To: design team
Subject: Kick-off, motor-driven variable vacuum capacitor

Our customers build RF matching networks for plasma chambers. They need a variable vacuum capacitor that a stepper motor can retune all day, with a home sensor. We expect to sell 1,500 a year. This is a premium product: reliability comes before price.

**Electrical**
- Tune from 15 pF or less to at least 450 pF, all of it reachable without setting off the home signal.
- No more than 45 pF per turn, and the whole range within 30 turns.
- At least 8 kV peak in service, 12 kV peak proof test, 70 A rms at 13.56 MHz.

**Surroundings**
- Room air, no water cooling. Terminals reach 110 °C.
- Nobody can pump the unit again in the field, so its vacuum must last for life.
- 100,000 full sweeps, besides constant small corrections.

**Fit**
- At most 100 mm across, 230 mm long and 2 kg. The slack of the sensor lead doesn't count, as it is uncoiled at fitting.
- The two terminals are also the mountings. The network's plates are flat, with six M4 screws on a 61 mm circle at the drive end and on a 62 mm circle at the other.
- The motor's half coupling has slots for two 3 mm radial pins, 28 mm over their tips. It gives up to 0.4 Nm.
- The setting must hold with the motor unpowered.
- The controller has a duplex socket for 1 mm plastic optical fibre, with ferrules 10.16 mm apart. A broken lead must stop the motor, not let it run on.

We are a vacuum brazing and precision turning shop. We have vacuum furnaces, but no means of pinching off a copper pumping tube.

---

**What the brief asks of the vacuum gap**

Voltage sets the gap and capacitance sets the area. I want the field between polished copper faces under 30 kV/mm at the 12 kV proof test. A gap of 0.65 mm gives 18 kV/mm and leaves room for errors of centring.

One pair of cylinders is the simplest answer. At the 100 mm limit it gives about 4.2 pF per mm of overlap (0.0556 × 49 / 0.65). That needs 107 mm of overlap and as much again to withdraw, so over 210 of the 230 mm are gone before there is any drive. I nest 21 cylinders instead, 11 fixed and 10 moving, the outermost 70 mm across. Their 20 gaps have a mean radius of 20.6 mm and give 0.0556 × 20 × 20.6 / 0.656 = 35 pF/mm. An overlap of 14.8 mm is then enough, and a 25 mm stroke parts the tips by 10.2 mm.

**Moving an electrode inside a sealed vessel**

A shaft through an elastomer seal would be short and cheap. But elastomer leaks gas slowly, and it can't stand the 450 °C bake that a vessel without a pump needs. A metal bellows is the only moving seal, and the whole drive stays on its air side.

The bellows is 316L, 0.14 mm thick, 66 mm outside and 48 mm inside, with 18 folds. Each fold moves 25 / 18 = 1.4 mm. Bending stress falls with the square of fold depth, so the folds are 9 mm deep; I estimate 235 MPa each way over a full stroke. The bellows also carries the RF current, so it is coppered. A copper liner stands 0.5 mm inside the upper folds, keeps them straight and leads their heat to the top plate.

**The air's pull becomes the return spring**

Air presses on the bellows' mean area with 2,550 mm² × 0.1 MPa = 255 N. The folds add up to 90 N at full lift, so the drive must lift about 350 N. This pull always acts the same way: it takes up backlash and keeps the thrust bearing shut.

A ball screw would run easily, but it would back-drive when the motor is off. An M6 × 1 screw in a bronze nut has a lead angle of 3.4°, well under its friction angle of about 9.8°, so it holds. Lifting takes 350 N × 2.68 mm × tan 13.2° = 0.22 Nm. The 1 mm pitch also keeps each turn under 45 pF. The weakest section of the screw is its 4.6 mm thread relief, at 350 / 16.6 = 21 MPa in tension and about 12 MPa in shear from the torque.

The pull runs from the guide shaft through two M2 screws to the nut, then through lead screw, bearing and cap into the top plate. Each M2 screw carries 175 N, or 85 MPa. The bellows is stiff in torsion and keeps the nut from turning.

**Keeping 0.65 mm all round**

A stainless guide shaft runs in a phosphor bronze sleeve with 0.03 mm play, on two 16 mm lands that span 72 mm. The tips hang 48.5 mm below the sleeve at home, so they can shift 0.015 + 0.03 × 48.5 / 72 = 0.035 mm. The vessel's pieces centre in machined registers with 0.05 mm play. Four such registers lie between the fixed electrode and the can's mouth and add up to 0.1 mm at worst. The smallest gap is then about 0.52 mm, or 23 kV/mm at proof.

**An insulator only where it insulates**

A ceramic tube over the whole vacuum length would weigh about 0.73 kg, against 0.45 kg for a ceramic ring with a copper cup and can. That would take the product past 2 kg. The ring is alumina, 88 mm across, 26 mm high and 6.5 mm thick. At proof it sees 12 / 26 = 0.46 kV/mm along its outside. Copper shrinks more than alumina after brazing, so the cup's edge is only 1 mm thick there and the seal ring's rim 1.2 mm, and they yield.

**Closing the vessel in the furnace**

With no pinch-off, the vessel is pumped through an 8 mm port in the fixed electrode. A crimped washer of filler holds a 16 mm lid off its seat during the bake, then melts and seals it. The foot neck stands round the lid and guards it.

**Finding home by darkness**

A fibre pair that looks for a reflection at home would read a broken lead as "not home", and the motor would run on. I let a flag on the nut block a beam between two fibres, so home and a broken fibre both read dark. The flag starts to dim the 1 mm beam at 1.45 mm of lift and covers it from 0.45 mm. Each fibre is potted behind a 1 mm window in the cap, out of the flag's reach.

**How 1,500 a year are made**

- Can and cup are spun from 1.21 mm copper sheet, with stock for turning their edges and seats.
- The electrodes are cold extruded, so their walls taper from 0.8 to 0.7 mm and have round roots. The tips are rounded and electropolished.
- The insulator is pressed and fired; ends and recesses are ground, the lands metallised and the outside glazed.
- Top plate, seal ring, neck and liner are turned copper. Guide shaft and sleeve are turned, brazed, then ground.
- The foot flange is stamped with drawn collars, which give M4 threads 4.1 mm long in 2.28 mm sheet.
- The bellows is hydroformed. Lid and flag are laser cut.
- Nut, lead screw, aluminium cap, brass coupling and drive pins are turned. The crown, which keeps the screw in the cap, is moulded in glass-filled PBT with one slide.

Bought: thrust bearing 6 × 14 × 5, screws, fibre, duplex plug with crimp ring, and cable ties.

**Order of assembly**

Three units are brazed at 850 °C: fixed electrode with cup, neck and flange; top plate with sleeve, liner and can; moving electrode with shaft. Sleeve and shaft are ground true. The units are stacked foot up with bellows, seal ring and insulator, brazed at 790 °C and leak tested. The lid is sealed at 720 °C after the bake. A pin through the shaft then keeps the electrodes apart until the nut is on. After silvering and conditioning come nut and flag, the cap with its fibres, bearing, lead screw, crown and coupling.

**Check against the brief**

- At least 450 pF before the home signal: met by calculation. The walls alone give 13.35 mm × 35 = 467 pF at 1.45 mm of lift. Tips and bases add to that, so I expect about 500 pF.
- 15 pF or less: to be tested; I estimate 12 pF.
- At most 45 pF a turn: met, with about 37 pF at the steepest place. Turns: met, 25.
- 8 kV and 12 kV: to be tested. The field is higher at the rounded tips than between the walls, and has to be worked out there against my 30 kV/mm before release.
- 70 A with terminals at 110 °C: to be tested. The hottest folds may run some 75 K above the terminals, so the bellows' fatigue must be calculated for 185 °C. The fibre is rated for 150 °C.
- Vacuum for life: to be tested. A unit that fails can't be pumped again, so I must first work out what leak rate its 0.25 litres allow over a lifetime.
- 100,000 sweeps: to be tested. I estimate half a million for the bellows; wear of the nut is the greater doubt, and the screw needs oil now and then. Wear over 2.5 million turns is still to be calculated, and the buyer has yet to be asked whether oiling is acceptable.
- Size: met, 88 mm across and 207 mm long without the lead. Mass: met, about 1.8 kg; the large bellows and its liner cost some of that.
- Both bolt circles, drive pins and fibre plug: met, with six M4 on 61 mm at the drive end and on 62 mm at the foot, 3 mm pins 28 mm over their tips, and ferrules 10.16 mm apart.
- 0.4 Nm motor: met, 0.22 Nm needed. Holding unpowered: met.
- Broken lead stops the motor: met.
- Cost: not costed.

Three weak spots remain. Air pressure bends the 1 mm thick seats of can and cup at up to about 40 MPa, close to the yield of soft copper; unless a creep calculation clears them, they must be thicker. If the controller drives on against the home stop, the screw pushes up on the plastic crown and its two M2 screws with an estimated 400 N at most; their strength at 110 °C isn't shown yet, and if it falls short the crown must be metal. And the furnace leaves the copper threads soft, so the mounting screws need a torque limit: about 1 Nm at the top and 0.6 Nm at the foot, which the buyer has yet to agree to.

design.py (build123d, millimetres) builds the pieces and their assembly, and ends with product, the parts list, where each made piece names the folder of its shop programs. Its other words: bodies: what moves as one, the first standing still; joins: how the copies of a body hold; joints: a tree, each at 0 in the pose drawn; flexible: thin and springy; stops: copies that meet at the end of a range; couples: gears, screws, belts and cables; springs: their two ends; order: each copy with the way it comes from, and how far; show: about six seconds of the product at work; part_of: the larger machine; in_place: wound, tied or threaded where it sits; yearly: how many are made in a year; spec: the ratings, loads, sizes and flows of such a product; harnesses: wires and cables with their ends, holds and runs, cut to length; fills: oil, gas, sand, potting or vacuum in a vessel, not drawn.

FILE: design.py
"""Variable vacuum capacitor, 12-500 pF, 15/9 kV, with drive coupling and optical home sensor. It stands at home."""
from math import acos, cos, degrees, radians, sin, tan

from build123d import *


UP = (Align.CENTER, Align.CENTER, Align.MIN)
DOWN = (Align.CENTER, Align.CENTER, Align.MAX)
AHEAD = (Align.MIN, Align.CENTER, Align.CENTER)
ABOVE, BELOW = [0, 0, 1], [0, 0, -1]
EDGE = 0.3  # edge break
BRAZE_GAP = 0.1  # on a diameter
SLIP = 0.05  # play of turned registers

# Heights over the floor
FLOOR_Z = 15  # the fixed electrode's seat in the cup
CERAMIC_Z, CAN_Z, PLATE_Z, CROWN_Z, HUB_Z = 30, 56, 132.5, 180, 195

# Terminals: six M4 at each end
MOUNT_N, MOUNT_M, MOUNT_PITCH, FOOT_PCD = 6, 4, 0.7, 62
FOOT_D, COLLAR_H, NECK_D = 73, 1.8, 36
FOOT_T = 2.28  # the stock sheet over 2 whose collars hold one diameter of thread
FOOT_BORE, NECK_BORE, NECK_SPIGOT_H = 33, 30, 1.6
RING_D, RING_H = 69, 12.5
RING_BORE, RING_PCD, PLATE_T, MOUNT_TAP, MOUNT_DRILL = 53, 61, 3, 7, 9
BOSS_H, CUFF_H, LEAD_IN = 1.5, 2, 0.5  # seat and registers of the bellows

# Envelope: each piece centres in a machined register of the next
CERAMIC_D = 88
CERAMIC_H = CAN_Z - CERAMIC_Z
CERAMIC_BORE, PILOT_D, PILOT_H, PILOT_GAP = 75, 77.6, 1.5, 0.2
RIM_T, RIM_R = 1.2, 0.5
RIM_BORE, LIP_D, LIP_H = 75.5, 79.6, 3
SHELL_D, SHEET = 78, 1.21
SHELL_R = 1.9  # corner of can and cup at the middle of the sheet, opened for spinning
FLARE_H, FLARE_ANGLE, FLARE_R = 7, 15, 20
FLARE_SLOPE = tan(radians(FLARE_ANGLE))
SEAT_BORE, SEAT_T, SPIN_HOLE, TRIM = 63, 1, 46, 0.5  # the shells' skimmed seats, and their stock as spun
CUP_H, CAN_H = CERAMIC_Z + PILOT_H - FLOOR_Z, PLATE_Z - CAN_Z - RIM_T
NECK_H = FLOOR_Z - SEAT_T - FOOT_T
PORT_D, LID_D, LID_SEAT_D = 8, 16, 17  # pumping port

# Electrodes: 20 gaps of 0.65 give 35 pF for each mm of overlap; 500 pF is reached at 1.5 of lift, before the flag meets the beam
ELECTRODE_D, CYLINDERS, GAP = 70, 21, 0.65
WALL_H, ROOT_W, TIP_W, ROOT_R, TIP_R = 16.8, 0.8, 0.7, 0.6, 0.3
BASE_T, TIP_GAP, STUB_H, STUD_D, STUD_H = 2, 2, 3.5, 13.5, 4
SPACING = GAP + (ROOT_W + TIP_W) / 2
RADII = [(ELECTRODE_D - ROOT_W) / 2 - k * SPACING for k in range(CYLINDERS)]
FIXED_RADII, MOVING_RADII = RADII[::2], RADII[1::2]
CARRIER_Z = FLOOR_Z + 2 * BASE_T + WALL_H + TIP_GAP
STROKE = 25  # parts the tips by 10, which leaves 12 pF

# Bellows: deep folds keep the full stroke under its fatigue limit; the liner guides it and leads its heat to the top plate
BELLOWS_D, BELLOWS_BORE, BELLOWS_PLY, BELLOWS_FOLDS, BELLOWS_FREE = 66, 48, 0.14, 18, 85
BELLOWS_L = PLATE_Z - BOSS_H - CARRIER_Z
LINER_D, LINER_BORE, LINER_L, LINER_SPIGOT_H, SPIGOT_BORE = 47, 45, 62, 3, 42
PULL = 350  # newtons at full lift: 1 bar on the bellows' mean area, and its spring

# Guide
GUIDE_D, GUIDE_PLAY, GUIDE_BORE, GUIDE_SEAT_D, GUIDE_SEAT_H = 18, 0.03, 9.5, 10, 5
GUIDE_HOLLOW_D, GUIDE_HEAD_L, VENT_D, VENT_FROM_END = 13, 14, 2.5, 7
SLEEVE_D, SLEEVE_L, REGISTER_D, REGISTER_H = 22, 68, 28, 4
LAND_L, POCKET_D, POCKET_RAMP = 16, 18.6, 1
POCKET = [(GUIDE_D / 2, LAND_L - SLEEVE_L), (POCKET_D / 2, LAND_L + POCKET_RAMP - SLEEVE_L),
          (POCKET_D / 2, REGISTER_H - LAND_L - POCKET_RAMP), (GUIDE_D / 2, REGISTER_H - LAND_L)]
PLATE_MIDDLE_T = PLATE_T + BOSS_H + CUFF_H
CAP_Z = PLATE_Z + PLATE_T
NUT_Z = CAP_Z + REGISTER_H
GUIDE_L = NUT_Z - CARRIER_Z - CUFF_H
FIXED_BACK = SEAT_BORE - SLIP, SEAT_T, NECK_BORE - BRAZE_GAP, STUB_H  # diameter and height of the hub, and of the boss on it
MOVING_BACK = BELLOWS_BORE - BRAZE_GAP, CUFF_H, STUD_D - GUIDE_PLAY, STUD_H

# Nut and flag
THREAD_D, PITCH = 6, 1  # M6
NUT_D, NUT_T, NUT_BOSS_D, NUT_H, NUT_SPIGOT_H = 21, 2.5, 9, 7, 4
SCREW_M, SCREW_PITCH, SCREW_CLEAR, SCREW_TAP, SCREW_DRILL = 2, 0.4, 2.2, 5, 6.5
NUT_SCREWS = PolarLocations(7, 2, 90)
FLAG_T, FLAG_W, FLAG_REACH, FLAG_BORE = 1.9, 1.9, 13.8, 9.3

# Cap
CAP_D, CAP_TOP_D, CAP_CONE_H = 31, 25.4, 5.5
CAP_H = CROWN_Z - CAP_Z
CAP_BORE, ROOF_HOLE, SKIRT_H = 22, 6.6, REGISTER_H + 0.2
CAP_FLANGE_D, CAP_FLANGE_T, CAP_PCD, CAP_M, CAP_PITCH, CAP_CLEAR = 46, 1.5, 38, 3, 0.5, 3.4
CAP_SCREWS, VENTS = PolarLocations(CAP_PCD / 2, 3, 60), PolarLocations(CAP_PCD / 2, 3)
ROOF_H = REGISTER_H + NUT_H + STROKE
FIBRE_HOLE, FIBRE_STOP_Y, SPOT_D, SPOT_Y, BEAM_X = 2.3, 1.75, 3.175, 6, -12.5
BEAM_H = REGISTER_H + NUT_T + FLAG_T / 2
BEAM_Z = CAP_Z + BEAM_H
SLOT_W, SLOT_TOP = 2.5, BEAM_H + FLAG_T / 2 + STROKE

# Lead screw and thrust bearing F6-14M
BEARING_D, BEARING_H, WASHER_T = 14, 5, 1.5
SHOULDER_D, SHOULDER_T, END_PLAY = 13.5, 1.2, 0.3
RECESS_D, RECESS_H = BEARING_D + SLIP, BEARING_H + SHOULDER_T + END_PLAY
SHOULDER_Z = CROWN_Z - SHOULDER_T - END_PLAY
SCREW_L, RELIEF_D, RELIEF_L = 44, 4.6, 2
SHAFT_D, SHAFT_PLAY, SHAFT_L, FLAT_L, FLAT_X = 6.35, 0.02, 23, 11, 2.5  # quarter-inch shaft
JOURNAL_D = THREAD_D - SHAFT_PLAY

# Coupling
HUB_D, HUB_H, EAR_W, EAR_H = 13, 6.8, 4.6, 5
PIN_D, PIN_PRESS, PIN_L, PIN_SPAN, PIN_H, PIN_ANGLE = 3, 0.02, 10.8, 28, 9.5, -46
SET_M, SET_L, SET_H, SET_ANGLE = 4, 4, 3.2, -94

# Crown; each lug is (angle, inner radius, outer radius, arc, height), and the first is the windowed latch
CROWN_D, CROWN_T, CROWN_ANGLE, DRAFT = 26, 2, -53, 0.5
CROWN_BORE, CROWN_PCD, CROWN_SCREW_ANGLE = 7, 19, -105
LUGS = [(0, 11.5, 12.8, 37, 8.3), (-125, 8.8, 10.9, 18, 8.3), (-52, 11.7, 12.8, 11, 2.5),
        (36, 11, 12.8, 24, 2.2), (104, 11.5, 12.8, 28, 2.2)]
WINDOW_W, WINDOW_H = 4.6, 6.6

# Fibre lead: a duplex latching plug for 1 mm plastic fibre, and four ties
FERRULE_D, FERRULE_PITCH, CORE_D, PLUG_L = 3.9, 10.16, 1, 34
PLUG_W, PLUG_T, PLUG_BODY_L, PLUG_NECK_L, PLUG_NECK_W = 15.2, 5.6, 20, 3.5, 10
LATCH_T, LATCH_GAP, LATCH_L, HOOK_L, HOOK_W = 1.3, 0.9, 17.5, 4, 2.6
GRIP_X, GRIP_PITCH, GRIP_N, GRIP_W, GRIP_DEPTH = 12, 1.8, 6, 0.7, 0.4
CRIMP_D, CRIMP_BORE, CRIMP_L = 5.6, 5, 5.5
PLUG_AT = Pos(26.8, -30, 204.2) * Rot(Z=-76.5) * Rot(Y=-7) * Rot(X=15)
PLUG_BACK = -PLUG_AT.x_axis.direction
TIE_W, TIE_T, TIE_HEAD = 3.6, 0.9, (4.8, 5.8, 6.4)
TOOTH, TEETH_N, TEETH_FROM, TEETH_ARC = (0.4, 0.4, 2.6), 36, -160, 115  # serrations of the clear tie
FIBRE_D, FORK_Z, CAP_TIE_Z = 2.2, 160.5, 172.5
LEAD_D = 5  # the sleeved pair is taken as round
LEAD_X = (CAP_D + LEAD_D) / 2
COIL_AT, COIL_R = Pos(24.8, -21, 180) * Rot(Z=12) * Rot(Y=-3), 18.6
HANK_W, HANK_T, PLUG_HANK_T = 9.6, 5, 6.8  # inside the black ties
BACK, TOP, LOW = (20, 0.5, -30), (86, 2, 70), (240, 0, 180)  # their angle round the coil, rise and twist
BACK_LANES, LOW_LANES, TOP_LANES = (-2.4, 0.4, 2.3), (2, -2), ((-1.6, 1), (-1.6, -1), (2.3, 0))  # where each turn lies in them
LEG_R, LEG_L, RISER_L, UNDER_L, OVER_L, TAIL_L = 22, 66, 86.5, 45.5, 71.5, 29.5  # lengths from hold to hold


def polar(r, angle):
    return r * cos(radians(angle)), r * sin(radians(angle))


def rims(part, z, *diameters):
    """The circular edges of those diameters at height z."""
    return [e for e in part.edges().filter_by(GeomType.CIRCLE)
            if abs(e.arc_center.Z - z) < 0.001 and any(abs(2 * e.radius - d) < 0.001 for d in diameters)]


def make_foot_flange():
    """Lower terminal, with six drawn and tapped collars."""
    with BuildPart() as p:
        Cylinder(FOOT_D / 2, FOOT_T, align=UP)
        with PolarLocations(FOOT_PCD / 2, MOUNT_N):
            Cylinder((MOUNT_M + FOOT_T) / 2, FOOT_T + COLLAR_H, align=UP)
            Hole(MOUNT_M / 2)
        Hole(FOOT_BORE / 2)
        fillet(rims(p, FOOT_T, MOUNT_M + FOOT_T), 0.9)
        fillet(rims(p, FOOT_T + COLLAR_H, MOUNT_M + FOOT_T), 0.4)
    return p.part


def make_foot_neck():
    """Stands the envelope off the flange and guards the sealed port."""
    with BuildPart() as p:
        Cylinder(NECK_D / 2, NECK_H, align=UP)
        Cylinder((FOOT_BORE - BRAZE_GAP) / 2, NECK_SPIGOT_H, align=DOWN)
        Hole(NECK_BORE / 2)
    return p.part


def cup_line():
    """The middle of the cup's sheet as spun, from the centre hole to the edge."""
    r, floor = (SHELL_D - SHEET) / 2, SHEET / 2 - SEAT_T
    with BuildLine() as line:
        FilletPolyline((SPIN_HOLE / 2, floor), (r, floor), (r, CUP_H + TRIM), radius=SHELL_R)
    return line.wire()


def can_line():
    """The middle of the can's sheet as spun, from the centre hole to the flared mouth."""
    r, top = (SHELL_D - SHEET) / 2, CAN_H - SEAT_T + SHEET / 2
    with BuildLine() as line:
        FilletPolyline((SPIN_HOLE / 2, top), (r, top), (r, FLARE_H), (r + (FLARE_H + TRIM) * FLARE_SLOPE, -TRIM),
                       radius=[SHELL_R, FLARE_R])
    return line.wire()


def make_bottom_cup():
    """Its edge is turned to a pilot for the ceramic, and its floor to a seat for the fixed electrode."""
    with BuildPart() as p:
        with BuildSketch(Plane.XZ):
            trace(cup_line(), SHEET)
        revolve()
        Hole(SEAT_BORE / 2)
        Cylinder(ELECTRODE_D / 2 + EDGE, SHEET, align=UP, mode=Mode.SUBTRACT)
        split(bisect_by=Plane.XY.offset(CUP_H), keep=Keep.BOTTOM)
        with BuildSketch(Plane.XY.offset(CUP_H)):
            Circle(SHELL_D)
            Circle((PILOT_D - SLIP) / 2, mode=Mode.SUBTRACT)
        extrude(amount=-PILOT_H - PILOT_GAP, mode=Mode.SUBTRACT)
    return p.part


def make_can():
    """Its mouth is bored to fit the seal ring's lip, and its roof is turned to a seat for the top plate."""
    with BuildPart() as p:
        with BuildSketch(Plane.XZ):
            trace(can_line(), SHEET)
        revolve()
        split(bisect_by=Plane.XY)
        with BuildSketch():
            Circle(LIP_D / 2)
        extrude(amount=LIP_H + PILOT_GAP, taper=FLARE_ANGLE, mode=Mode.SUBTRACT)
        Hole(SEAT_BORE / 2)
        with Locations((0, 0, CAN_H)):
            Cylinder(RING_D / 2 + EDGE, SHEET, align=UP, mode=Mode.SUBTRACT)
    return p.part


def make_seal_ring():
    """The beaded rim between can and ceramic, which centres the one on the other."""
    with BuildPart() as p:
        Cylinder(CERAMIC_D / 2, RIM_T, align=UP)
        Cylinder((PILOT_D - SLIP) / 2, PILOT_H - PILOT_GAP, align=DOWN)
        with BuildSketch(Plane.XY.offset(RIM_T)):
            Circle((LIP_D - SLIP) / 2)
        extrude(amount=LIP_H, taper=FLARE_ANGLE)
        Hole(RIM_BORE / 2)
        fillet(rims(p, RIM_T, CERAMIC_D), RIM_R)
    return p.part


def make_insulator(stock=0):
    """Both ends have a ground recess; the copper pilots grow into them in the furnace and centre themselves."""
    with BuildPart() as p:
        with Locations((0, 0, CERAMIC_H / 2)):
            Cylinder(CERAMIC_D / 2, CERAMIC_H + 2 * stock)
        chamfer(p.edges().filter_by(GeomType.CIRCLE), EDGE + stock)
        with Locations(Pos(Z=CERAMIC_H + stock), Pos(Z=-stock) * Rot(X=180)):
            CounterBoreHole(CERAMIC_BORE / 2, PILOT_D / 2 - stock, PILOT_H)
    return p.part


def electrode_section(radii, height=WALL_H):
    """Tapered walls with round roots, which strip from the extrusion punch."""
    with BuildSketch() as s:
        Rectangle(radii[0] + ROOT_W / 2, BASE_T, align=Align.MIN)
        with Locations(*[(r, BASE_T) for r in radii]):
            Polygon((-ROOT_W / 2, 0), (ROOT_W / 2, 0), (TIP_W / 2, height), (-TIP_W / 2, height), align=None)
        fillet(s.vertices().group_by(Axis.Y)[1].filter_by_position(Axis.X, ROOT_W, radii[0]), ROOT_R)
    return s.sketch


def electrode(radii, hub_d, hub_h, boss_d, boss_h):
    """Concentric cylinders with rounded tips on a base, with two registers on its back."""
    section = electrode_section(radii)
    with BuildPart() as p:
        with BuildSketch(Plane.XZ) as s:
            add(section)
            fillet(s.vertices().group_by(Axis.Y)[-1], TIP_R)
        revolve()
        Cylinder(hub_d / 2, hub_h, align=DOWN)
        Cylinder(boss_d / 2, hub_h + boss_h, align=DOWN)
        chamfer(rims(p, -hub_h, hub_d) + rims(p, -hub_h - boss_h, boss_d), EDGE)
    return p.part


def make_fixed_electrode():
    """Its hub closes the cup's floor, and the hollow stub on the hub centres the foot."""
    with BuildPart() as p:
        add(electrode(FIXED_RADII, *FIXED_BACK))
        with Locations(Pos(Z=-SEAT_T - STUB_H) * Rot(X=180)):
            CounterBoreHole(PORT_D / 2, LID_SEAT_D / 2, STUB_H)
    return p.part


def make_moving_electrode():
    """Its hub centres the bellows, and the stud on the hub the guide shaft."""
    return electrode(MOVING_RADII, *MOVING_BACK)


def make_port_lid():
    """In the vacuum furnace a crimped washer of filler holds it off the port, until that melts and seals the envelope."""
    with BuildPart() as p:
        Cylinder(LID_D / 2, SHEET, align=UP)
    return p.part


def make_top_plate():
    """Upper terminal. The mounting holes are blind; the cap's screw holes and the vents open into the air inside the bellows."""
    under = BOSS_H + CUFF_H
    with BuildPart() as p:
        Cylinder(RING_D / 2, RING_H, align=UP)
        for d, h in (SEAT_BORE - SLIP, BOSS_H), (BELLOWS_BORE - BRAZE_GAP, under), (LINER_BORE - BRAZE_GAP, under + LINER_SPIGOT_H):
            Cylinder(d / 2, h, align=DOWN)
            chamfer(rims(p, -h, d), LEAD_IN)
        with Locations((0, 0, -under)):
            Cylinder(SPIGOT_BORE / 2, LINER_SPIGOT_H, align=DOWN, mode=Mode.SUBTRACT)
        with Locations((0, 0, RING_H)):
            CounterBoreHole(SLEEVE_D / 2, RING_BORE / 2, RING_H - PLATE_T)
            with PolarLocations(RING_PCD / 2, MOUNT_N):
                CounterBoreHole((MOUNT_M - MOUNT_PITCH) / 2, MOUNT_M / 2, MOUNT_TAP, MOUNT_DRILL)
        with Locations(*CAP_SCREWS):
            Hole(CAP_M / 2)
        with Locations(*VENTS):
            Hole(VENT_D / 2)
        chamfer(rims(p, RING_H, RING_D, RING_BORE) + rims(p, PLATE_T, SLEEVE_D), EDGE)
    return p.part


def make_bellows_liner():
    """Stands 0.5 inside the folds: it keeps them straight and takes their heat."""
    with BuildPart() as p:
        Cylinder(LINER_D / 2, LINER_L, align=DOWN)
        Hole(LINER_BORE / 2)
        fillet(rims(p, -LINER_L, LINER_D), RIM_R)
    return p.part


def make_bellows():
    """The only moving seal and the RF path; stiff in torsion, it keeps the nut from turning."""
    with BuildPart() as p:
        Cylinder(BELLOWS_D / 2, BELLOWS_L, align=UP)  # the room that its folds take
        Hole(BELLOWS_BORE / 2)
    return p.part


def make_guide_shaft():
    """Hollow to clear the screw. Cross holes vent it; the upper one takes the pin that is its stop until the nut is on."""
    with BuildPart() as p:
        Cylinder((GUIDE_D - GUIDE_PLAY) / 2, GUIDE_L, align=UP)
        chamfer(p.edges().filter_by(GeomType.CIRCLE), EDGE)
        Hole(GUIDE_BORE / 2)
        Cylinder(GUIDE_HOLLOW_D / 2, GUIDE_L - GUIDE_HEAD_L, align=UP, mode=Mode.SUBTRACT)
        Cylinder(STUD_D / 2, GUIDE_SEAT_H, align=UP, mode=Mode.SUBTRACT)
        with Locations((0, 0, GUIDE_L)):
            Hole(GUIDE_SEAT_D / 2, GUIDE_SEAT_H)
        chamfer(rims(p, 0, STUD_D) + rims(p, GUIDE_L, GUIDE_SEAT_D), EDGE)
        with Locations((0, 0, GUIDE_L)), Locations(*NUT_SCREWS):
            CounterBoreHole((SCREW_M - SCREW_PITCH) / 2, SCREW_M / 2, SCREW_TAP, SCREW_DRILL)
        with BuildSketch(Plane.YZ), Locations((0, VENT_FROM_END), (0, GUIDE_L - VENT_FROM_END)):
            Circle(VENT_D / 2)
        extrude(amount=GUIDE_D, both=True, mode=Mode.SUBTRACT)
    return p.part


def make_guide_sleeve():
    """Its flange centres the cap and is the lower stop. The shaft runs on two lands, with an oil pocket between them."""
    with BuildPart() as p:
        Cylinder((REGISTER_D - SLIP) / 2, REGISTER_H, align=UP)
        Cylinder((SLEEVE_D - SLIP) / 2, SLEEVE_L, align=DOWN)
        Hole(GUIDE_D / 2)
        chamfer(rims(p, REGISTER_H, REGISTER_D - SLIP, GUIDE_D) + rims(p, -SLEEVE_L, SLEEVE_D - SLIP, GUIDE_D), EDGE)
        with BuildSketch(Plane.XZ):
            Polygon(*POCKET, align=None)
        revolve(mode=Mode.SUBTRACT)
    return p.part


def make_nut():
    with BuildPart() as p:
        Cylinder(NUT_D / 2, NUT_T, align=UP)
        Cylinder(NUT_BOSS_D / 2, NUT_H, align=UP)
        Cylinder((GUIDE_SEAT_D - GUIDE_PLAY) / 2, NUT_SPIGOT_H, align=DOWN)
        chamfer(rims(p, NUT_H, NUT_BOSS_D) + rims(p, -NUT_SPIGOT_H, GUIDE_SEAT_D - GUIDE_PLAY), EDGE)
        Hole(THREAD_D / 2)
        with Locations(*NUT_SCREWS):
            Hole(SCREW_CLEAR / 2)
    return p.part


def make_flag():
    """Its tab runs free in the cap's slot, and covers the beam from 0.45 before the home stop."""
    with BuildPart() as p:
        with BuildSketch():
            Circle(NUT_D / 2)
            Rectangle(FLAG_REACH, FLAG_W, align=(Align.MAX, Align.CENTER))
            Circle(FLAG_BORE / 2, mode=Mode.SUBTRACT)
            with Locations(*NUT_SCREWS):
                Circle(SCREW_CLEAR / 2, mode=Mode.SUBTRACT)
        extrude(amount=FLAG_T)
    return p.part


def make_cap():
    with BuildPart() as p:
        Cylinder(CAP_FLANGE_D / 2, CAP_FLANGE_T, align=UP)
        with Locations(*CAP_SCREWS, *VENTS):
            Hole(CAP_CLEAR / 2)
        Cylinder(CAP_D / 2, CAP_H - CAP_CONE_H, align=UP)
        with Locations((0, 0, CAP_H)):
            Cone(CAP_D / 2, CAP_TOP_D / 2, CAP_CONE_H, align=DOWN)
            CounterBoreHole(ROOF_HOLE / 2, RECESS_D / 2, RECESS_H)
            with PolarLocations(CROWN_PCD / 2, 2, CROWN_SCREW_ANGLE):
                CounterBoreHole((SCREW_M - SCREW_PITCH) / 2, SCREW_M / 2, SCREW_TAP, SCREW_DRILL)
        Cylinder(CAP_BORE / 2, ROOF_H, align=UP, mode=Mode.SUBTRACT)
        Cylinder(REGISTER_D / 2, SKIRT_H, align=UP, mode=Mode.SUBTRACT)
        chamfer(rims(p, 0, REGISTER_D) + rims(p, CAP_H, RECESS_D), EDGE)
        with BuildSketch(Plane.YZ), Locations((0, (SKIRT_H + SLOT_TOP) / 2)):  # the flag's slot
            SlotCenterToCenter(SLOT_TOP - SKIRT_H, SLOT_W, rotation=90)
        extrude(amount=-CAP_D, mode=Mode.SUBTRACT)
        for side in 1, -1:  # the fibres face each other across it, each on the floor of its socket
            with Locations(Plane((BEAM_X, side * SPOT_Y, BEAM_H), z_dir=(0, side, 0))):
                Cylinder(SPOT_D / 2, CAP_D, align=UP, mode=Mode.SUBTRACT)
                Cylinder(FIBRE_HOLE / 2, SPOT_Y - FIBRE_STOP_Y, align=DOWN, mode=Mode.SUBTRACT)
                Cylinder(CORE_D / 2, SPOT_Y, align=DOWN, mode=Mode.SUBTRACT)
    return p.part


def make_bearing_washer():
    """The thrust bearing's housing washer."""
    with BuildPart() as p:
        Cylinder(BEARING_D / 2, WASHER_T, align=UP)
        Hole(THREAD_D / 2 + 0.1)
    return p.part


def make_bearing_race():
    """Its ball cage and shaft washer."""
    with BuildPart() as p:
        Cylinder(BEARING_D / 2 - 0.1, BEARING_H - WASHER_T, align=DOWN)
        Hole(THREAD_D / 2)
    return p.part


def make_lead_screw():
    with BuildPart() as p:
        Cylinder(SHOULDER_D / 2, SHOULDER_T, align=UP)
        Cylinder((SHAFT_D - SHAFT_PLAY) / 2, SHAFT_L, align=UP)
        Cylinder(JOURNAL_D / 2, SCREW_L, align=DOWN)
        chamfer(rims(p, SHAFT_L, SHAFT_D - SHAFT_PLAY), EDGE)
        chamfer(rims(p, -SCREW_L, JOURNAL_D), (JOURNAL_D - RELIEF_D) / 2)
        with BuildSketch(Plane.XY.offset(-BEARING_H)):  # thread relief
            Circle(THREAD_D)
            Circle(RELIEF_D / 2, mode=Mode.SUBTRACT)
        extrude(amount=-RELIEF_L, mode=Mode.SUBTRACT)
        with Locations((FLAT_X, 0, SHAFT_L)):  # flat for the set screw
            Box(SHAFT_D, SHAFT_D, FLAT_L, align=(Align.MIN, Align.CENTER, Align.MAX), mode=Mode.SUBTRACT)
    return p.part


def make_crown():
    """Covers the bearing and keeps the screw's shoulder in the cap."""
    with BuildPart() as p:
        Cylinder(CROWN_D / 2, CROWN_T, align=UP)
        for angle, inner, outer, arc, height in LUGS:
            with BuildSketch(Plane.XY.offset(CROWN_T)):
                Circle(outer)
                Circle(inner, mode=Mode.SUBTRACT)
                Polygon((0, 0), polar(CROWN_D, angle - arc / 2), polar(CROWN_D, angle + arc / 2),
                        align=None, mode=Mode.INTERSECT)
            extrude(amount=height, taper=DRAFT)
        with Locations((0, 0, CROWN_T)):
            Box(CROWN_D, WINDOW_W, WINDOW_H, align=(Align.MIN, Align.CENTER, Align.MIN), mode=Mode.SUBTRACT)
        Hole(CROWN_BORE / 2)
        with PolarLocations(CROWN_PCD / 2, 2, CROWN_SCREW_ANGLE - CROWN_ANGLE):
            Hole(SCREW_CLEAR / 2)
    return p.part


def make_coupling():
    """A fork: the bore parts the rib on the hub into two ears, which carry the pins."""
    with BuildPart() as p:
        Cylinder(HUB_D / 2, HUB_H, align=UP)
        chamfer(rims(p, 0, HUB_D), EDGE)
        with BuildSketch(Plane.XY.offset(HUB_H)):
            Circle(HUB_D / 2)
            Rectangle(2 * HUB_D, EAR_W, mode=Mode.INTERSECT)
        extrude(amount=EAR_H)
        Hole(SHAFT_D / 2)
        with BuildSketch(Plane.YZ), Locations((0, PIN_H)):
            Circle(PIN_D / 2)
        extrude(amount=HUB_D, both=True, mode=Mode.SUBTRACT)
        with BuildSketch(Plane.YZ.rotated((0, 0, SET_ANGLE - PIN_ANGLE))), Locations((0, SET_H)):
            Circle(SET_M / 2)
        extrude(amount=HUB_D, mode=Mode.SUBTRACT)
    return p.part


def make_drive_pin():
    with BuildPart() as p:
        Cylinder((PIN_D + PIN_PRESS) / 2, PIN_L, align=DOWN)
        chamfer(p.edges().filter_by(GeomType.CIRCLE), EDGE)
    return p.part


def make_set_screw():
    """ISO 4026 M4x4."""
    with BuildPart() as p:
        Cylinder(SET_M / 2, SET_L, align=DOWN)
        chamfer(rims(p, -SET_L, SET_M), 0.45)
        with BuildSketch():
            RegularPolygon(1, 6, major_radius=False)
        extrude(amount=-1.5, mode=Mode.SUBTRACT)
    return p.part


def socket_screw(d, length, head_d, key):
    """ISO 4762."""
    with BuildPart() as p:
        Cylinder(d / 2, length, align=DOWN)
        Cylinder(head_d / 2, d, align=UP)
        with BuildSketch(Plane.XY.offset(d)):
            RegularPolygon(key / 2, 6, major_radius=False)
        extrude(amount=-0.55 * d, mode=Mode.SUBTRACT)
    return p.part


def make_nut_screw():
    return socket_screw(SCREW_M, 8, 3.8, 1.5)


def make_cap_screw():
    """Tightened to 0.5 Nm only: the furnace leaves the copper soft."""
    return socket_screw(CAP_M, 8, 5.5, 2.5)


def make_crown_screw():
    """ISO 7045 M2x6."""
    with BuildPart() as p:
        Cylinder(SCREW_M / 2, 6, align=DOWN)
        Cylinder(2, 1.6, align=UP)
        fillet(rims(p, 1.6, 4), 0.9)
        with Locations((0, 0, 1.6)):
            Box(2, 0.5, 0.9, align=DOWN, mode=Mode.SUBTRACT)
            Box(0.5, 2, 0.9, align=DOWN, mode=Mode.SUBTRACT)
    return p.part


def make_plug():
    """It points along +x; the ferrules lie one above the other, and the latch is on +y."""
    latch_y = PLUG_T / 2 + LATCH_GAP + LATCH_T / 2
    with BuildPart() as p:
        with Locations((PLUG_NECK_L, 0, 0)):
            Box(PLUG_BODY_L - PLUG_NECK_L, PLUG_T, PLUG_W, align=AHEAD)
            Box(1.6, PLUG_T + 1, PLUG_W, align=AHEAD)
        with Locations((PLUG_BODY_L, 0, 0)):  # notch between the barrels
            Box(8, PLUG_T, 4.6, mode=Mode.SUBTRACT)
        with Locations(*[(GRIP_X, 0, side * 4.8) for side in (1, -1)]), GridLocations(GRIP_PITCH, PLUG_T, GRIP_N, 2):
            Box(GRIP_W, 2 * GRIP_DEPTH, 6.4, mode=Mode.SUBTRACT)
        with Locations(*[(GRIP_X, 0, side * PLUG_W / 2) for side in (1, -1)]), GridLocations(GRIP_PITCH, 0, GRIP_N, 1):
            Box(GRIP_W, PLUG_T, 2 * GRIP_DEPTH, mode=Mode.SUBTRACT)
        Box(PLUG_NECK_L, PLUG_T, PLUG_NECK_W, align=AHEAD)
        with Locations((PLUG_NECK_L, latch_y, 0)):  # latch: a rocker with a ribbed pad and two hooks
            Box(LATCH_L, LATCH_T, PLUG_W, align=AHEAD)
            with Locations((11.2, -LATCH_GAP, 0)):
                Box(1, 2 * LATCH_GAP, PLUG_NECK_W)
            with Locations(*[(5, LATCH_T / 2, side * 4.1) for side in (1, -1)]), GridLocations(2, 0, 5, 1):
                Box(1.1, 1, 7)
        with BuildSketch(*[Plane.XY.offset(side * (PLUG_W - HOOK_W) / 2) for side in (1, -1)]):
            with Locations((PLUG_NECK_L + LATCH_L, latch_y + LATCH_T / 2)):
                Polygon((0, 0), (0, -LATCH_T), (1.5, -LATCH_T), (1.5, -2.3), (HOOK_L, -1), (HOOK_L, 0), align=None)
        extrude(amount=HOOK_W / 2, both=True)
        with Locations(Plane.YZ.offset(PLUG_BODY_L)), GridLocations(0, FERRULE_PITCH, 1, 2):
            Cylinder(2.4, 3, align=UP)
            Cylinder(FERRULE_D / 2, PLUG_L - PLUG_BODY_L, align=UP)
        chamfer(p.edges().group_by(Axis.X)[-1], EDGE)
        with Locations(Plane.YZ.offset(PLUG_L)), GridLocations(0, FERRULE_PITCH, 1, 2):
            Hole(CORE_D / 2, 2)
        with Locations(Plane.YZ):  # tail under the crimp ring
            Cylinder(CRIMP_BORE / 2, CRIMP_L, align=DOWN)
    return p.part


def make_crimp_ring():
    with BuildPart() as p:
        Cylinder(CRIMP_D / 2, CRIMP_L, align=DOWN)
        Cylinder(CRIMP_D / 2 + EDGE, 0.6, align=DOWN)
        Hole(CRIMP_BORE / 2)
    return p.part


def tie(loop, head):
    """A cable tie drawn tight round the loop, with its tail cut off."""
    with BuildPart() as p:
        with BuildSketch():
            offset(loop, TIE_T)
            add(loop, mode=Mode.SUBTRACT)
        extrude(amount=TIE_W / 2, both=True)
        with Locations(head * Pos(X=TIE_HEAD[0] / 2 + EDGE)):
            block = Box(*TIE_HEAD, mode=Mode.PRIVATE)
        add(block.fillet(0.5, block.edges()))
        with Locations(head * Pos(X=TIE_HEAD[0])):
            Box(4, TIE_T + EDGE, TIE_W + EDGE, mode=Mode.SUBTRACT)
    return p.part


def make_cap_tie():
    tangent = degrees(acos((CAP_D - LEAD_D) / 2 / LEAD_X))
    with BuildSketch() as loop:
        with BuildLine():
            cap = CenterArc((0, 0), CAP_D / 2, tangent, 360 - 2 * tangent)
            lead = CenterArc((LEAD_X, 0), LEAD_D / 2, -tangent, 2 * tangent)
            Line(cap @ 1, lead @ 0)
            Line(lead @ 1, cap @ 0)
        make_face()
    with BuildPart() as p:
        add(tie(loop.sketch, Rot(Z=180) * Pos(X=CAP_D / 2)))
        with PolarLocations(CAP_D / 2 + TIE_T, TEETH_N, TEETH_FROM, TEETH_ARC):
            Box(*TOOTH, mode=Mode.SUBTRACT)
    return p.part


def make_coil_tie(thick=HANK_T, head_angle=135):
    return tie(SlotOverall(HANK_W, thick), Pos(X=(thick - HANK_W) / 2) * Rot(Z=head_angle) * Pos(X=thick / 2))


def make_plug_tie():
    return make_coil_tie(PLUG_HANK_T, 95)


def on_coil(angle, rise=0, twist=0):
    """A section of the coiled slack: z runs along the lead, and the turns lie side by side along x."""
    return COIL_AT * Rot(X=angle) * Pos(Y=COIL_R + rise) * Rot(Z=twist)


def fibre_lead():
    """Two fibres from the slot, round the cap, up through the clear tie and twice round the coil to the plug."""
    ends = {"plug": {"on": "Plug-1", "by": "lead", "at": (PLUG_AT * Pos(X=-CRIMP_L)).position, "out": PLUG_BACK}}
    holds = {"fork": {"at": [LEAD_X, 0, FORK_Z], "along": ABOVE},
             "cap": {"by": "Cap tie-1", "at": [LEAD_X, 0, CAP_TIE_Z], "along": ABOVE, "row": [0, 1, 0]}}
    runs = [{"via": ["fork", CAP_TIE_Z - FORK_Z, "cap"], "cover": "shrink"}]
    for name, side in ("send", -1), ("receive", 1):
        ends[name] = {"on": "Cap-1", "by": "open", "at": [BEAM_X, side * FIBRE_STOP_Y, BEAM_Z], "out": [0, side, 0]}
        holds[f"{name} epoxy"] = {"by": "glue", "on": "Cap-1", "at": [BEAM_X, side * SPOT_Y, BEAM_Z], "along": [0, side, 0]}
        runs.append([name, SPOT_Y - FIBRE_STOP_Y, f"{name} epoxy", LEG_L,
                     *[[*polar(LEG_R, side * angle), BEAM_Z] for angle in (120, 90, 60)], "fork"])
    for copy, name, section, lanes in ("Coil tie-1", "back", BACK, BACK_LANES[1:]), ("Coil tie-2", "low", LOW, LOW_LANES):
        for turn, lane in enumerate(lanes, 1):
            at = on_coil(*section) * Pos(X=lane)
            holds[f"{name} {turn}"] = {"by": copy, "at": at.position, "along": at.z_axis.direction}
    first = (on_coil(*BACK) * Pos(X=BACK_LANES[0])).position
    top = [(on_coil(*TOP) * Pos(lane)).position for lane in TOP_LANES]
    rising, *front = [on_coil(angle).position for angle in (55, 125, 165, 205)]
    under = [on_coil(angle).position for angle in (275, 310, 345)]
    runs += [{"via": ["cap", RISER_L, first, rising, top[0], *front, "low 1", UNDER_L, *under, "back 1",
                      OVER_L, rising, top[1], *front, "low 2", UNDER_L, *under, "back 2"], "cover": "bonded"},
             {"via": ["back 2", TAIL_L, top[2], "plug"], "cover": "shrink"}]
    return {"name": "Home sensor", "after": "@plug", "ends": ends, "holds": holds, "runs": runs, "cables": [
        {"kind": "black plastic fibre for 150 C, 1 mm elastomer core", "finish": "black plastic", "d": FIBRE_D, "from": "plug", "to": end}
        for end in ("send", "receive")]}


if __name__ == "__main__":
    pin, nut_screw, crown_screw, coil_tie = make_drive_pin(), make_nut_screw(), make_crown_screw(), make_coil_tie()
    assembly = Compound(children=[
        Location((0, 0, 0)) * make_foot_flange(),  # Foot flange-1
        Location((0, 0, FOOT_T)) * make_foot_neck(),  # Foot neck-1
        Location((0, 0, FLOOR_Z)) * make_bottom_cup(),  # Bottom cup-1
        Location((0, 0, FLOOR_Z)) * make_fixed_electrode(),  # Fixed electrode-1
        Location((0, 0, FLOOR_Z - SEAT_T - SHEET)) * make_port_lid(),  # Port lid-1
        Location((0, 0, CERAMIC_Z)) * make_insulator(),  # Insulator-1
        Location((0, 0, CAN_Z)) * make_seal_ring(),  # Seal ring-1
        Location((0, 0, CAN_Z + RIM_T)) * make_can(),  # Can-1
        Location((0, 0, PLATE_Z)) * make_top_plate(),  # Top plate-1
        Location((0, 0, CARRIER_Z), (180, 0, 0)) * make_moving_electrode(),  # Moving electrode-1
        Location((0, 0, CARRIER_Z)) * make_bellows(),  # Bellows-1
        Location((0, 0, CAP_Z - PLATE_MIDDLE_T)) * make_bellows_liner(),  # Bellows liner-1
        Location((0, 0, CARRIER_Z + CUFF_H)) * make_guide_shaft(),  # Guide shaft-1
        Location((0, 0, CAP_Z)) * make_guide_sleeve(),  # Guide sleeve-1
        Location((0, 0, NUT_Z)) * make_nut(),  # Nut-1
        Location((0, 0, NUT_Z + NUT_T)) * make_flag(),  # Flag-1
        *[Pos(Z=NUT_Z + NUT_T + FLAG_T) * at * nut_screw for at in NUT_SCREWS],  # Nut screw
        Location((0, 0, CAP_Z)) * make_cap(),  # Cap-1
        *[Pos(Z=CAP_Z + CAP_FLANGE_T) * at * make_cap_screw() for at in CAP_SCREWS],  # Cap screw
        Location((0, 0, CROWN_Z - RECESS_H)) * make_bearing_washer(),  # Bearing washer-1
        Location((0, 0, SHOULDER_Z)) * make_bearing_race(),  # Bearing race-1
        Location((0, 0, SHOULDER_Z), (0, 0, SET_ANGLE)) * make_lead_screw(),  # Lead screw-1
        Location((0, 0, CROWN_Z), (0, 0, CROWN_ANGLE)) * make_crown(),  # Crown-1
        *[Pos(Z=CROWN_Z + CROWN_T) * at * crown_screw for at in PolarLocations(CROWN_PCD / 2, 2, CROWN_SCREW_ANGLE)],  # Crown screw
        Location((0, 0, HUB_Z), (0, 0, PIN_ANGLE)) * make_coupling(),  # Coupling-1
        *[Pos(Z=HUB_Z + PIN_H) * at * Rot(Y=90) * pin for at in PolarLocations(PIN_SPAN / 2, 2, PIN_ANGLE)],  # Drive pin
        Rot(Z=SET_ANGLE) * Location((FLAT_X + SET_L, 0, HUB_Z + SET_H), (0, 90, 0)) * make_set_screw(),  # Set screw-1
        PLUG_AT * make_plug(),  # Plug-1
        PLUG_AT * Rot(Y=90) * make_crimp_ring(),  # Crimp ring-1
        Location((0, 0, CAP_TIE_Z)) * make_cap_tie(),  # Cap tie-1
        *[on_coil(*section) * coil_tie for section in (BACK, LOW)],  # Coil tie
        on_coil(*TOP) * make_plug_tie(),  # Plug tie-1
    ])

SILVER = "#d9cfb0 silver"
BEARING = {"bought": "thrust ball bearing F6-14M, 6 x 14 x 5", "material": "steel", "finish": "steel"}
BLACK_TIE = {"bought": "cable tie 3.6 x 100, heat-stabilised, black", "material": "PA6", "finish": "black plastic",
             "grams": 0.3, "flexible": True}

product = {
    "name": "Variable vacuum capacitor 12-500 pF, 15/9 kV, with drive coupling and optical home sensor",
    "yearly": 1500,
    "part_of": "RF matching network",
    "pieces": {
        "Foot flange": {"folder": "foot_flange", "material": "copper OFHC", "finish": SILVER},
        "Foot neck": {"folder": "foot_neck", "material": "copper OFHC", "finish": SILVER},
        "Bottom cup": {"folder": "bottom_cup", "material": "copper OFHC", "finish": SILVER},
        "Fixed electrode": {"folder": "fixed_electrode", "material": "copper OFHC", "finish": "copper"},
        "Port lid": {"folder": "port_lid", "material": "copper OFHC", "finish": SILVER},
        "Insulator": {"folder": "insulator", "material": "ceramic Al2O3", "finish": "white ceramic"},
        "Seal ring": {"folder": "seal_ring", "material": "copper OFHC", "finish": SILVER},
        "Can": {"folder": "can", "material": "copper OFHC", "finish": SILVER},
        "Top plate": {"folder": "top_plate", "material": "copper OFHC", "finish": SILVER},
        "Moving electrode": {"folder": "moving_electrode", "material": "copper OFHC", "finish": "copper"},
        "Bellows": {"folder": "bellows", "material": "stainless steel 316L", "finish": "copper"},
        "Bellows liner": {"folder": "bellows_liner", "material": "copper OFHC", "finish": "copper"},
        "Guide shaft": {"folder": "guide_shaft", "material": "stainless steel 304", "finish": "stainless steel"},
        "Guide sleeve": {"folder": "guide_sleeve", "material": "phosphor bronze", "finish": "bronze"},
        "Nut": {"folder": "nut", "material": "bronze CuSn12", "finish": "bronze", "threads": [
            {"male": False, "d": THREAD_D, "pitch": PITCH, "from": [0, 0, NUT_H], "to": [0, 0, -NUT_SPIGOT_H]}]},
        "Flag": {"folder": "flag", "material": "stainless steel 304", "finish": "stainless steel"},
        "Cap": {"folder": "cap", "material": "aluminium 6061-T6", "finish": "#a81e26 anodised aluminium"},
        "Lead screw": {"folder": "lead_screw", "material": "stainless steel 303", "finish": "stainless steel", "threads": [
            {"male": True, "d": THREAD_D, "pitch": PITCH, "from": [0, 0, -BEARING_H - RELIEF_L], "to": [0, 0, -SCREW_L]}]},
        "Crown": {"folder": "crown", "material": "PBT-GF30", "finish": "black plastic"},
        "Coupling": {"folder": "coupling", "material": "brass C360", "finish": "brass"},
        "Drive pin": {"folder": "drive_pin", "material": "brass C360", "finish": "brass"},
        "Bearing washer": {**BEARING, "grams": 1.3},
        "Bearing race": {**BEARING, "grams": 2.2},
        "Nut screw": {"bought": "ISO4762 M2x8", "finish": "stainless steel"},
        "Cap screw": {"bought": "ISO4762 M3x8", "finish": "stainless steel"},
        "Crown screw": {"bought": "ISO7045 M2x6", "finish": "blackened steel"},
        "Set screw": {"bought": "ISO4026 M4x4", "finish": "#666e4c steel"},
        "Plug": {"bought": "duplex latching plug for 1 mm plastic fibre", "material": "PBT", "finish": "#a4a5a2 plastic", "grams": 2},
        "Crimp ring": {"bought": "crimp ring for duplex plastic fibre", "material": "aluminium", "finish": "aluminium", "grams": 0.1},
        "Cap tie": {"bought": "cable tie 3.6 x 140, heat-stabilised, natural", "material": "PA6", "finish": "#d8cbb8 plastic",
                    "grams": 0.6, "flexible": True},
        "Coil tie": BLACK_TIE,
        "Plug tie": BLACK_TIE,
    },
    "bodies": {
        "envelope": ["Foot flange-1"],
        "plunger": ["Moving electrode-1", "Guide shaft-1", "Nut-1", "Flag-1", "Nut screw-1", "Nut screw-2"],
        "screw": ["Lead screw-1", "Bearing race-1", "Coupling-1", "Drive pin-1", "Drive pin-2", "Set screw-1"],
    },
    "joins": [  # a foil of silver-copper filler lies on the land of each braze and is left undrawn
        ["Foot flange-1", "Foot neck-1", "braze"], ["Foot neck-1", "Fixed electrode-1", "braze"],
        ["Fixed electrode-1", "Bottom cup-1", "braze"], ["Port lid-1", "Fixed electrode-1", "braze"],
        ["Bottom cup-1", "Insulator-1", "braze"], ["Insulator-1", "Seal ring-1", "braze"], ["Seal ring-1", "Can-1", "braze"],
        ["Can-1", "Top plate-1", "braze"], ["Guide sleeve-1", "Top plate-1", "braze"], ["Bellows liner-1", "Top plate-1", "braze"],
        ["Bellows-1", "Top plate-1", "braze"],
        ["Guide shaft-1", "Moving electrode-1", "braze"],
        ["Drive pin-1", "Coupling-1", "press"], ["Drive pin-2", "Coupling-1", "press"],
        ["Set screw-1", "Coupling-1", "glue"], *[[f"Nut screw-{n}", "Guide shaft-1", "glue"] for n in (1, 2)],  # thread locker
        *[[f"Cap screw-{n}", "Top plate-1", "glue"] for n in (1, 2, 3)],  # thread locker
        ["Crimp ring-1", "Plug-1", "crimp"], ["Cap tie-1", "Cap-1", "tie"],
    ],
    "joints": [
        {"name": "drive", "type": "hinge", "on": "envelope", "moves": "screw", "at": [0, 0, SHOULDER_Z],
         "axis": [0, 0, -1], "range": [0, 360 * STROKE / PITCH]},
        {"name": "lift", "type": "slide", "on": "envelope", "moves": "plunger", "at": [0, 0, CAP_Z - SLEEVE_L / 2],
         "axis": [0, 0, 1], "range": [0, STROKE]},
    ],
    "couples": [{"follows": "lift", "drive": "drive", "ratio": PITCH / 360, "between": ["Nut-1", "Lead screw-1"]}],
    "stops": [{"joint": "lift", "at": 0, "between": ["Nut-1", "Guide sleeve-1"]},
              {"joint": "lift", "at": STROKE, "between": ["Nut-1", "Cap-1"]}],
    # The air in the bellows returns the plunger with 260 N; the folds add up to 90 at full lift and take 40 at home
    "springs": [{"copy": "Bellows-1", "from": ["plunger", [0, 0, CARRIER_Z]], "to": ["envelope", [0, 0, PLATE_Z - BOSS_H]]}],
    "fills": [{"in": "Can-1", "of": "vacuum", "litres": 0.25}],
    "order": [
        {"group": "lower", "steps": [  # brazed at 850 C
            {"put": ["Fixed electrode-1"]},
            {"put": ["Bottom cup-1"], "from": BELOW, "travel": 25},
            {"put": ["Foot neck-1"], "from": BELOW, "travel": 10},
            {"put": ["Foot flange-1"], "from": BELOW, "travel": 10}]},
        {"group": "head", "steps": [  # brazed at 850 C; then the sleeve is ground true to the can's mouth
            {"put": ["Top plate-1"]},
            {"put": ["Guide sleeve-1"], "from": ABOVE, "travel": 80},
            {"put": ["Bellows liner-1"], "from": BELOW, "travel": 65},
            {"put": ["Can-1"], "from": BELOW, "travel": 70}]},
        {"group": "mover", "steps": [  # brazed at 850 C; then the shaft is ground true to the cylinders
            {"put": ["Moving electrode-1"]},
            {"put": ["Guide shaft-1"], "from": ABOVE, "travel": 20}]},
        {"group": "brazed", "steps": [  # stacked foot up, brazed at 790 C, and leak tested through the port
            {"put": ["@head"]},
            {"put": ["Bellows-1"], "from": BELOW, "travel": 80},  # led in by the liner
            {"put": ["@mover"], "from": BELOW, "travel": 105},  # rests on the free bellows; a fixture clocks its tapped holes
            {"put": ["Seal ring-1"], "from": BELOW, "travel": 50},
            {"put": ["Insulator-1"], "from": BELOW, "travel": 45},
            {"put": ["@lower"], "from": BELOW, "travel": 25}]},
        {"group": "sealed", "steps": [  # baked and sealed at 720 C in vacuum; a pin through the shaft then holds the plunger out
            {"put": ["@brazed"]},
            {"put": ["Port lid-1"], "from": BELOW, "travel": 20}]},
        {"put": ["@sealed"]},  # silvered with the well masked, and conditioned with rising voltage
        {"put": ["Nut-1"], "from": ABOVE, "travel": 15},
        {"put": ["Flag-1"], "from": ABOVE, "travel": 15},
        {"put": ["Nut screw-1", "Nut screw-2"], "from": ABOVE, "travel": 20},  # a draw bolt frees the pin and lets the oiled plunger down
        {"group": "plug", "steps": [  # the ring is crimped with both fibres in the plug
            {"put": ["Plug-1"]},
            {"put": ["Crimp ring-1"], "from": list(PLUG_BACK), "travel": 10}]},
        {"group": "sensor", "steps": [
            {"put": ["Cap-1"]},
            {"put": ["@plug"], "from": ABOVE, "travel": 20}]},
        {"put": ["@sensor"], "from": ABOVE, "travel": 20},
        {"put": ["Cap screw-1", "Cap screw-2", "Cap screw-3"], "from": ABOVE, "travel": 20},
        {"put": ["Bearing washer-1", "Bearing race-1"], "from": ABOVE, "travel": 15},
        {"put": ["Lead screw-1"], "from": ABOVE, "travel": 55},  # oiled and wound into the nut
        {"put": ["Crown-1"], "from": ABOVE, "travel": 30},
        {"put": ["Crown screw-1", "Crown screw-2"], "from": ABOVE, "travel": 30},
        {"group": "fork", "steps": [  # the pins are pressed home against a plug in the bore
            {"put": ["Coupling-1"]},
            {"put": ["Drive pin-1"], "from": [*polar(1, PIN_ANGLE), 0], "travel": 10},
            {"put": ["Drive pin-2"], "from": [*polar(-1, PIN_ANGLE), 0], "travel": 10}]},
        {"put": ["@fork"], "from": ABOVE, "travel": 15},
        {"put": ["Set screw-1"], "from": [*polar(1, SET_ANGLE), 0], "travel": 15},
        {"put": ["Cap tie-1", "Coil tie-1", "Coil tie-2", "Plug tie-1"], "in_place": "tied"},
    ],
    "harnesses": [fibre_lead()],
    "spec": {"size": [CERAMIC_D, None, 216], "grams": 1560, "volts": 9000, "watts": 30, "range_c": [5, 125],
             "vacuum": ["Can-1", "Bottom cup-1", "Insulator-1", "Seal ring-1", "Top plate-1", "Bellows-1", "Fixed electrode-1",
                        "Moving electrode-1", "Port lid-1"], "mbar": 1e-6, "bake_c": 450,
             "mates": [["Top plate-1", f"PCD {RING_PCD}"], ["Top plate-1", "M4"],
                       ["Foot flange-1", f"PCD {FOOT_PCD}"], ["Foot flange-1", "M4"]],
             "work": [{"drive": "drive", "by": "motor", "out": "lift", "travel": STROKE, "newtons": PULL, "rated": 400}],
             "loads": [{"on": "Moving electrode-1", "newtons": PULL, "way": [0, 0, -1]}, {"joint": "drive", "newton_metres": 0.4}]},
    "show": [{"move": {"drive": 360 * 15}, "seconds": 3.5}, {"move": {"drive": 0}, "seconds": 3.5}],
}
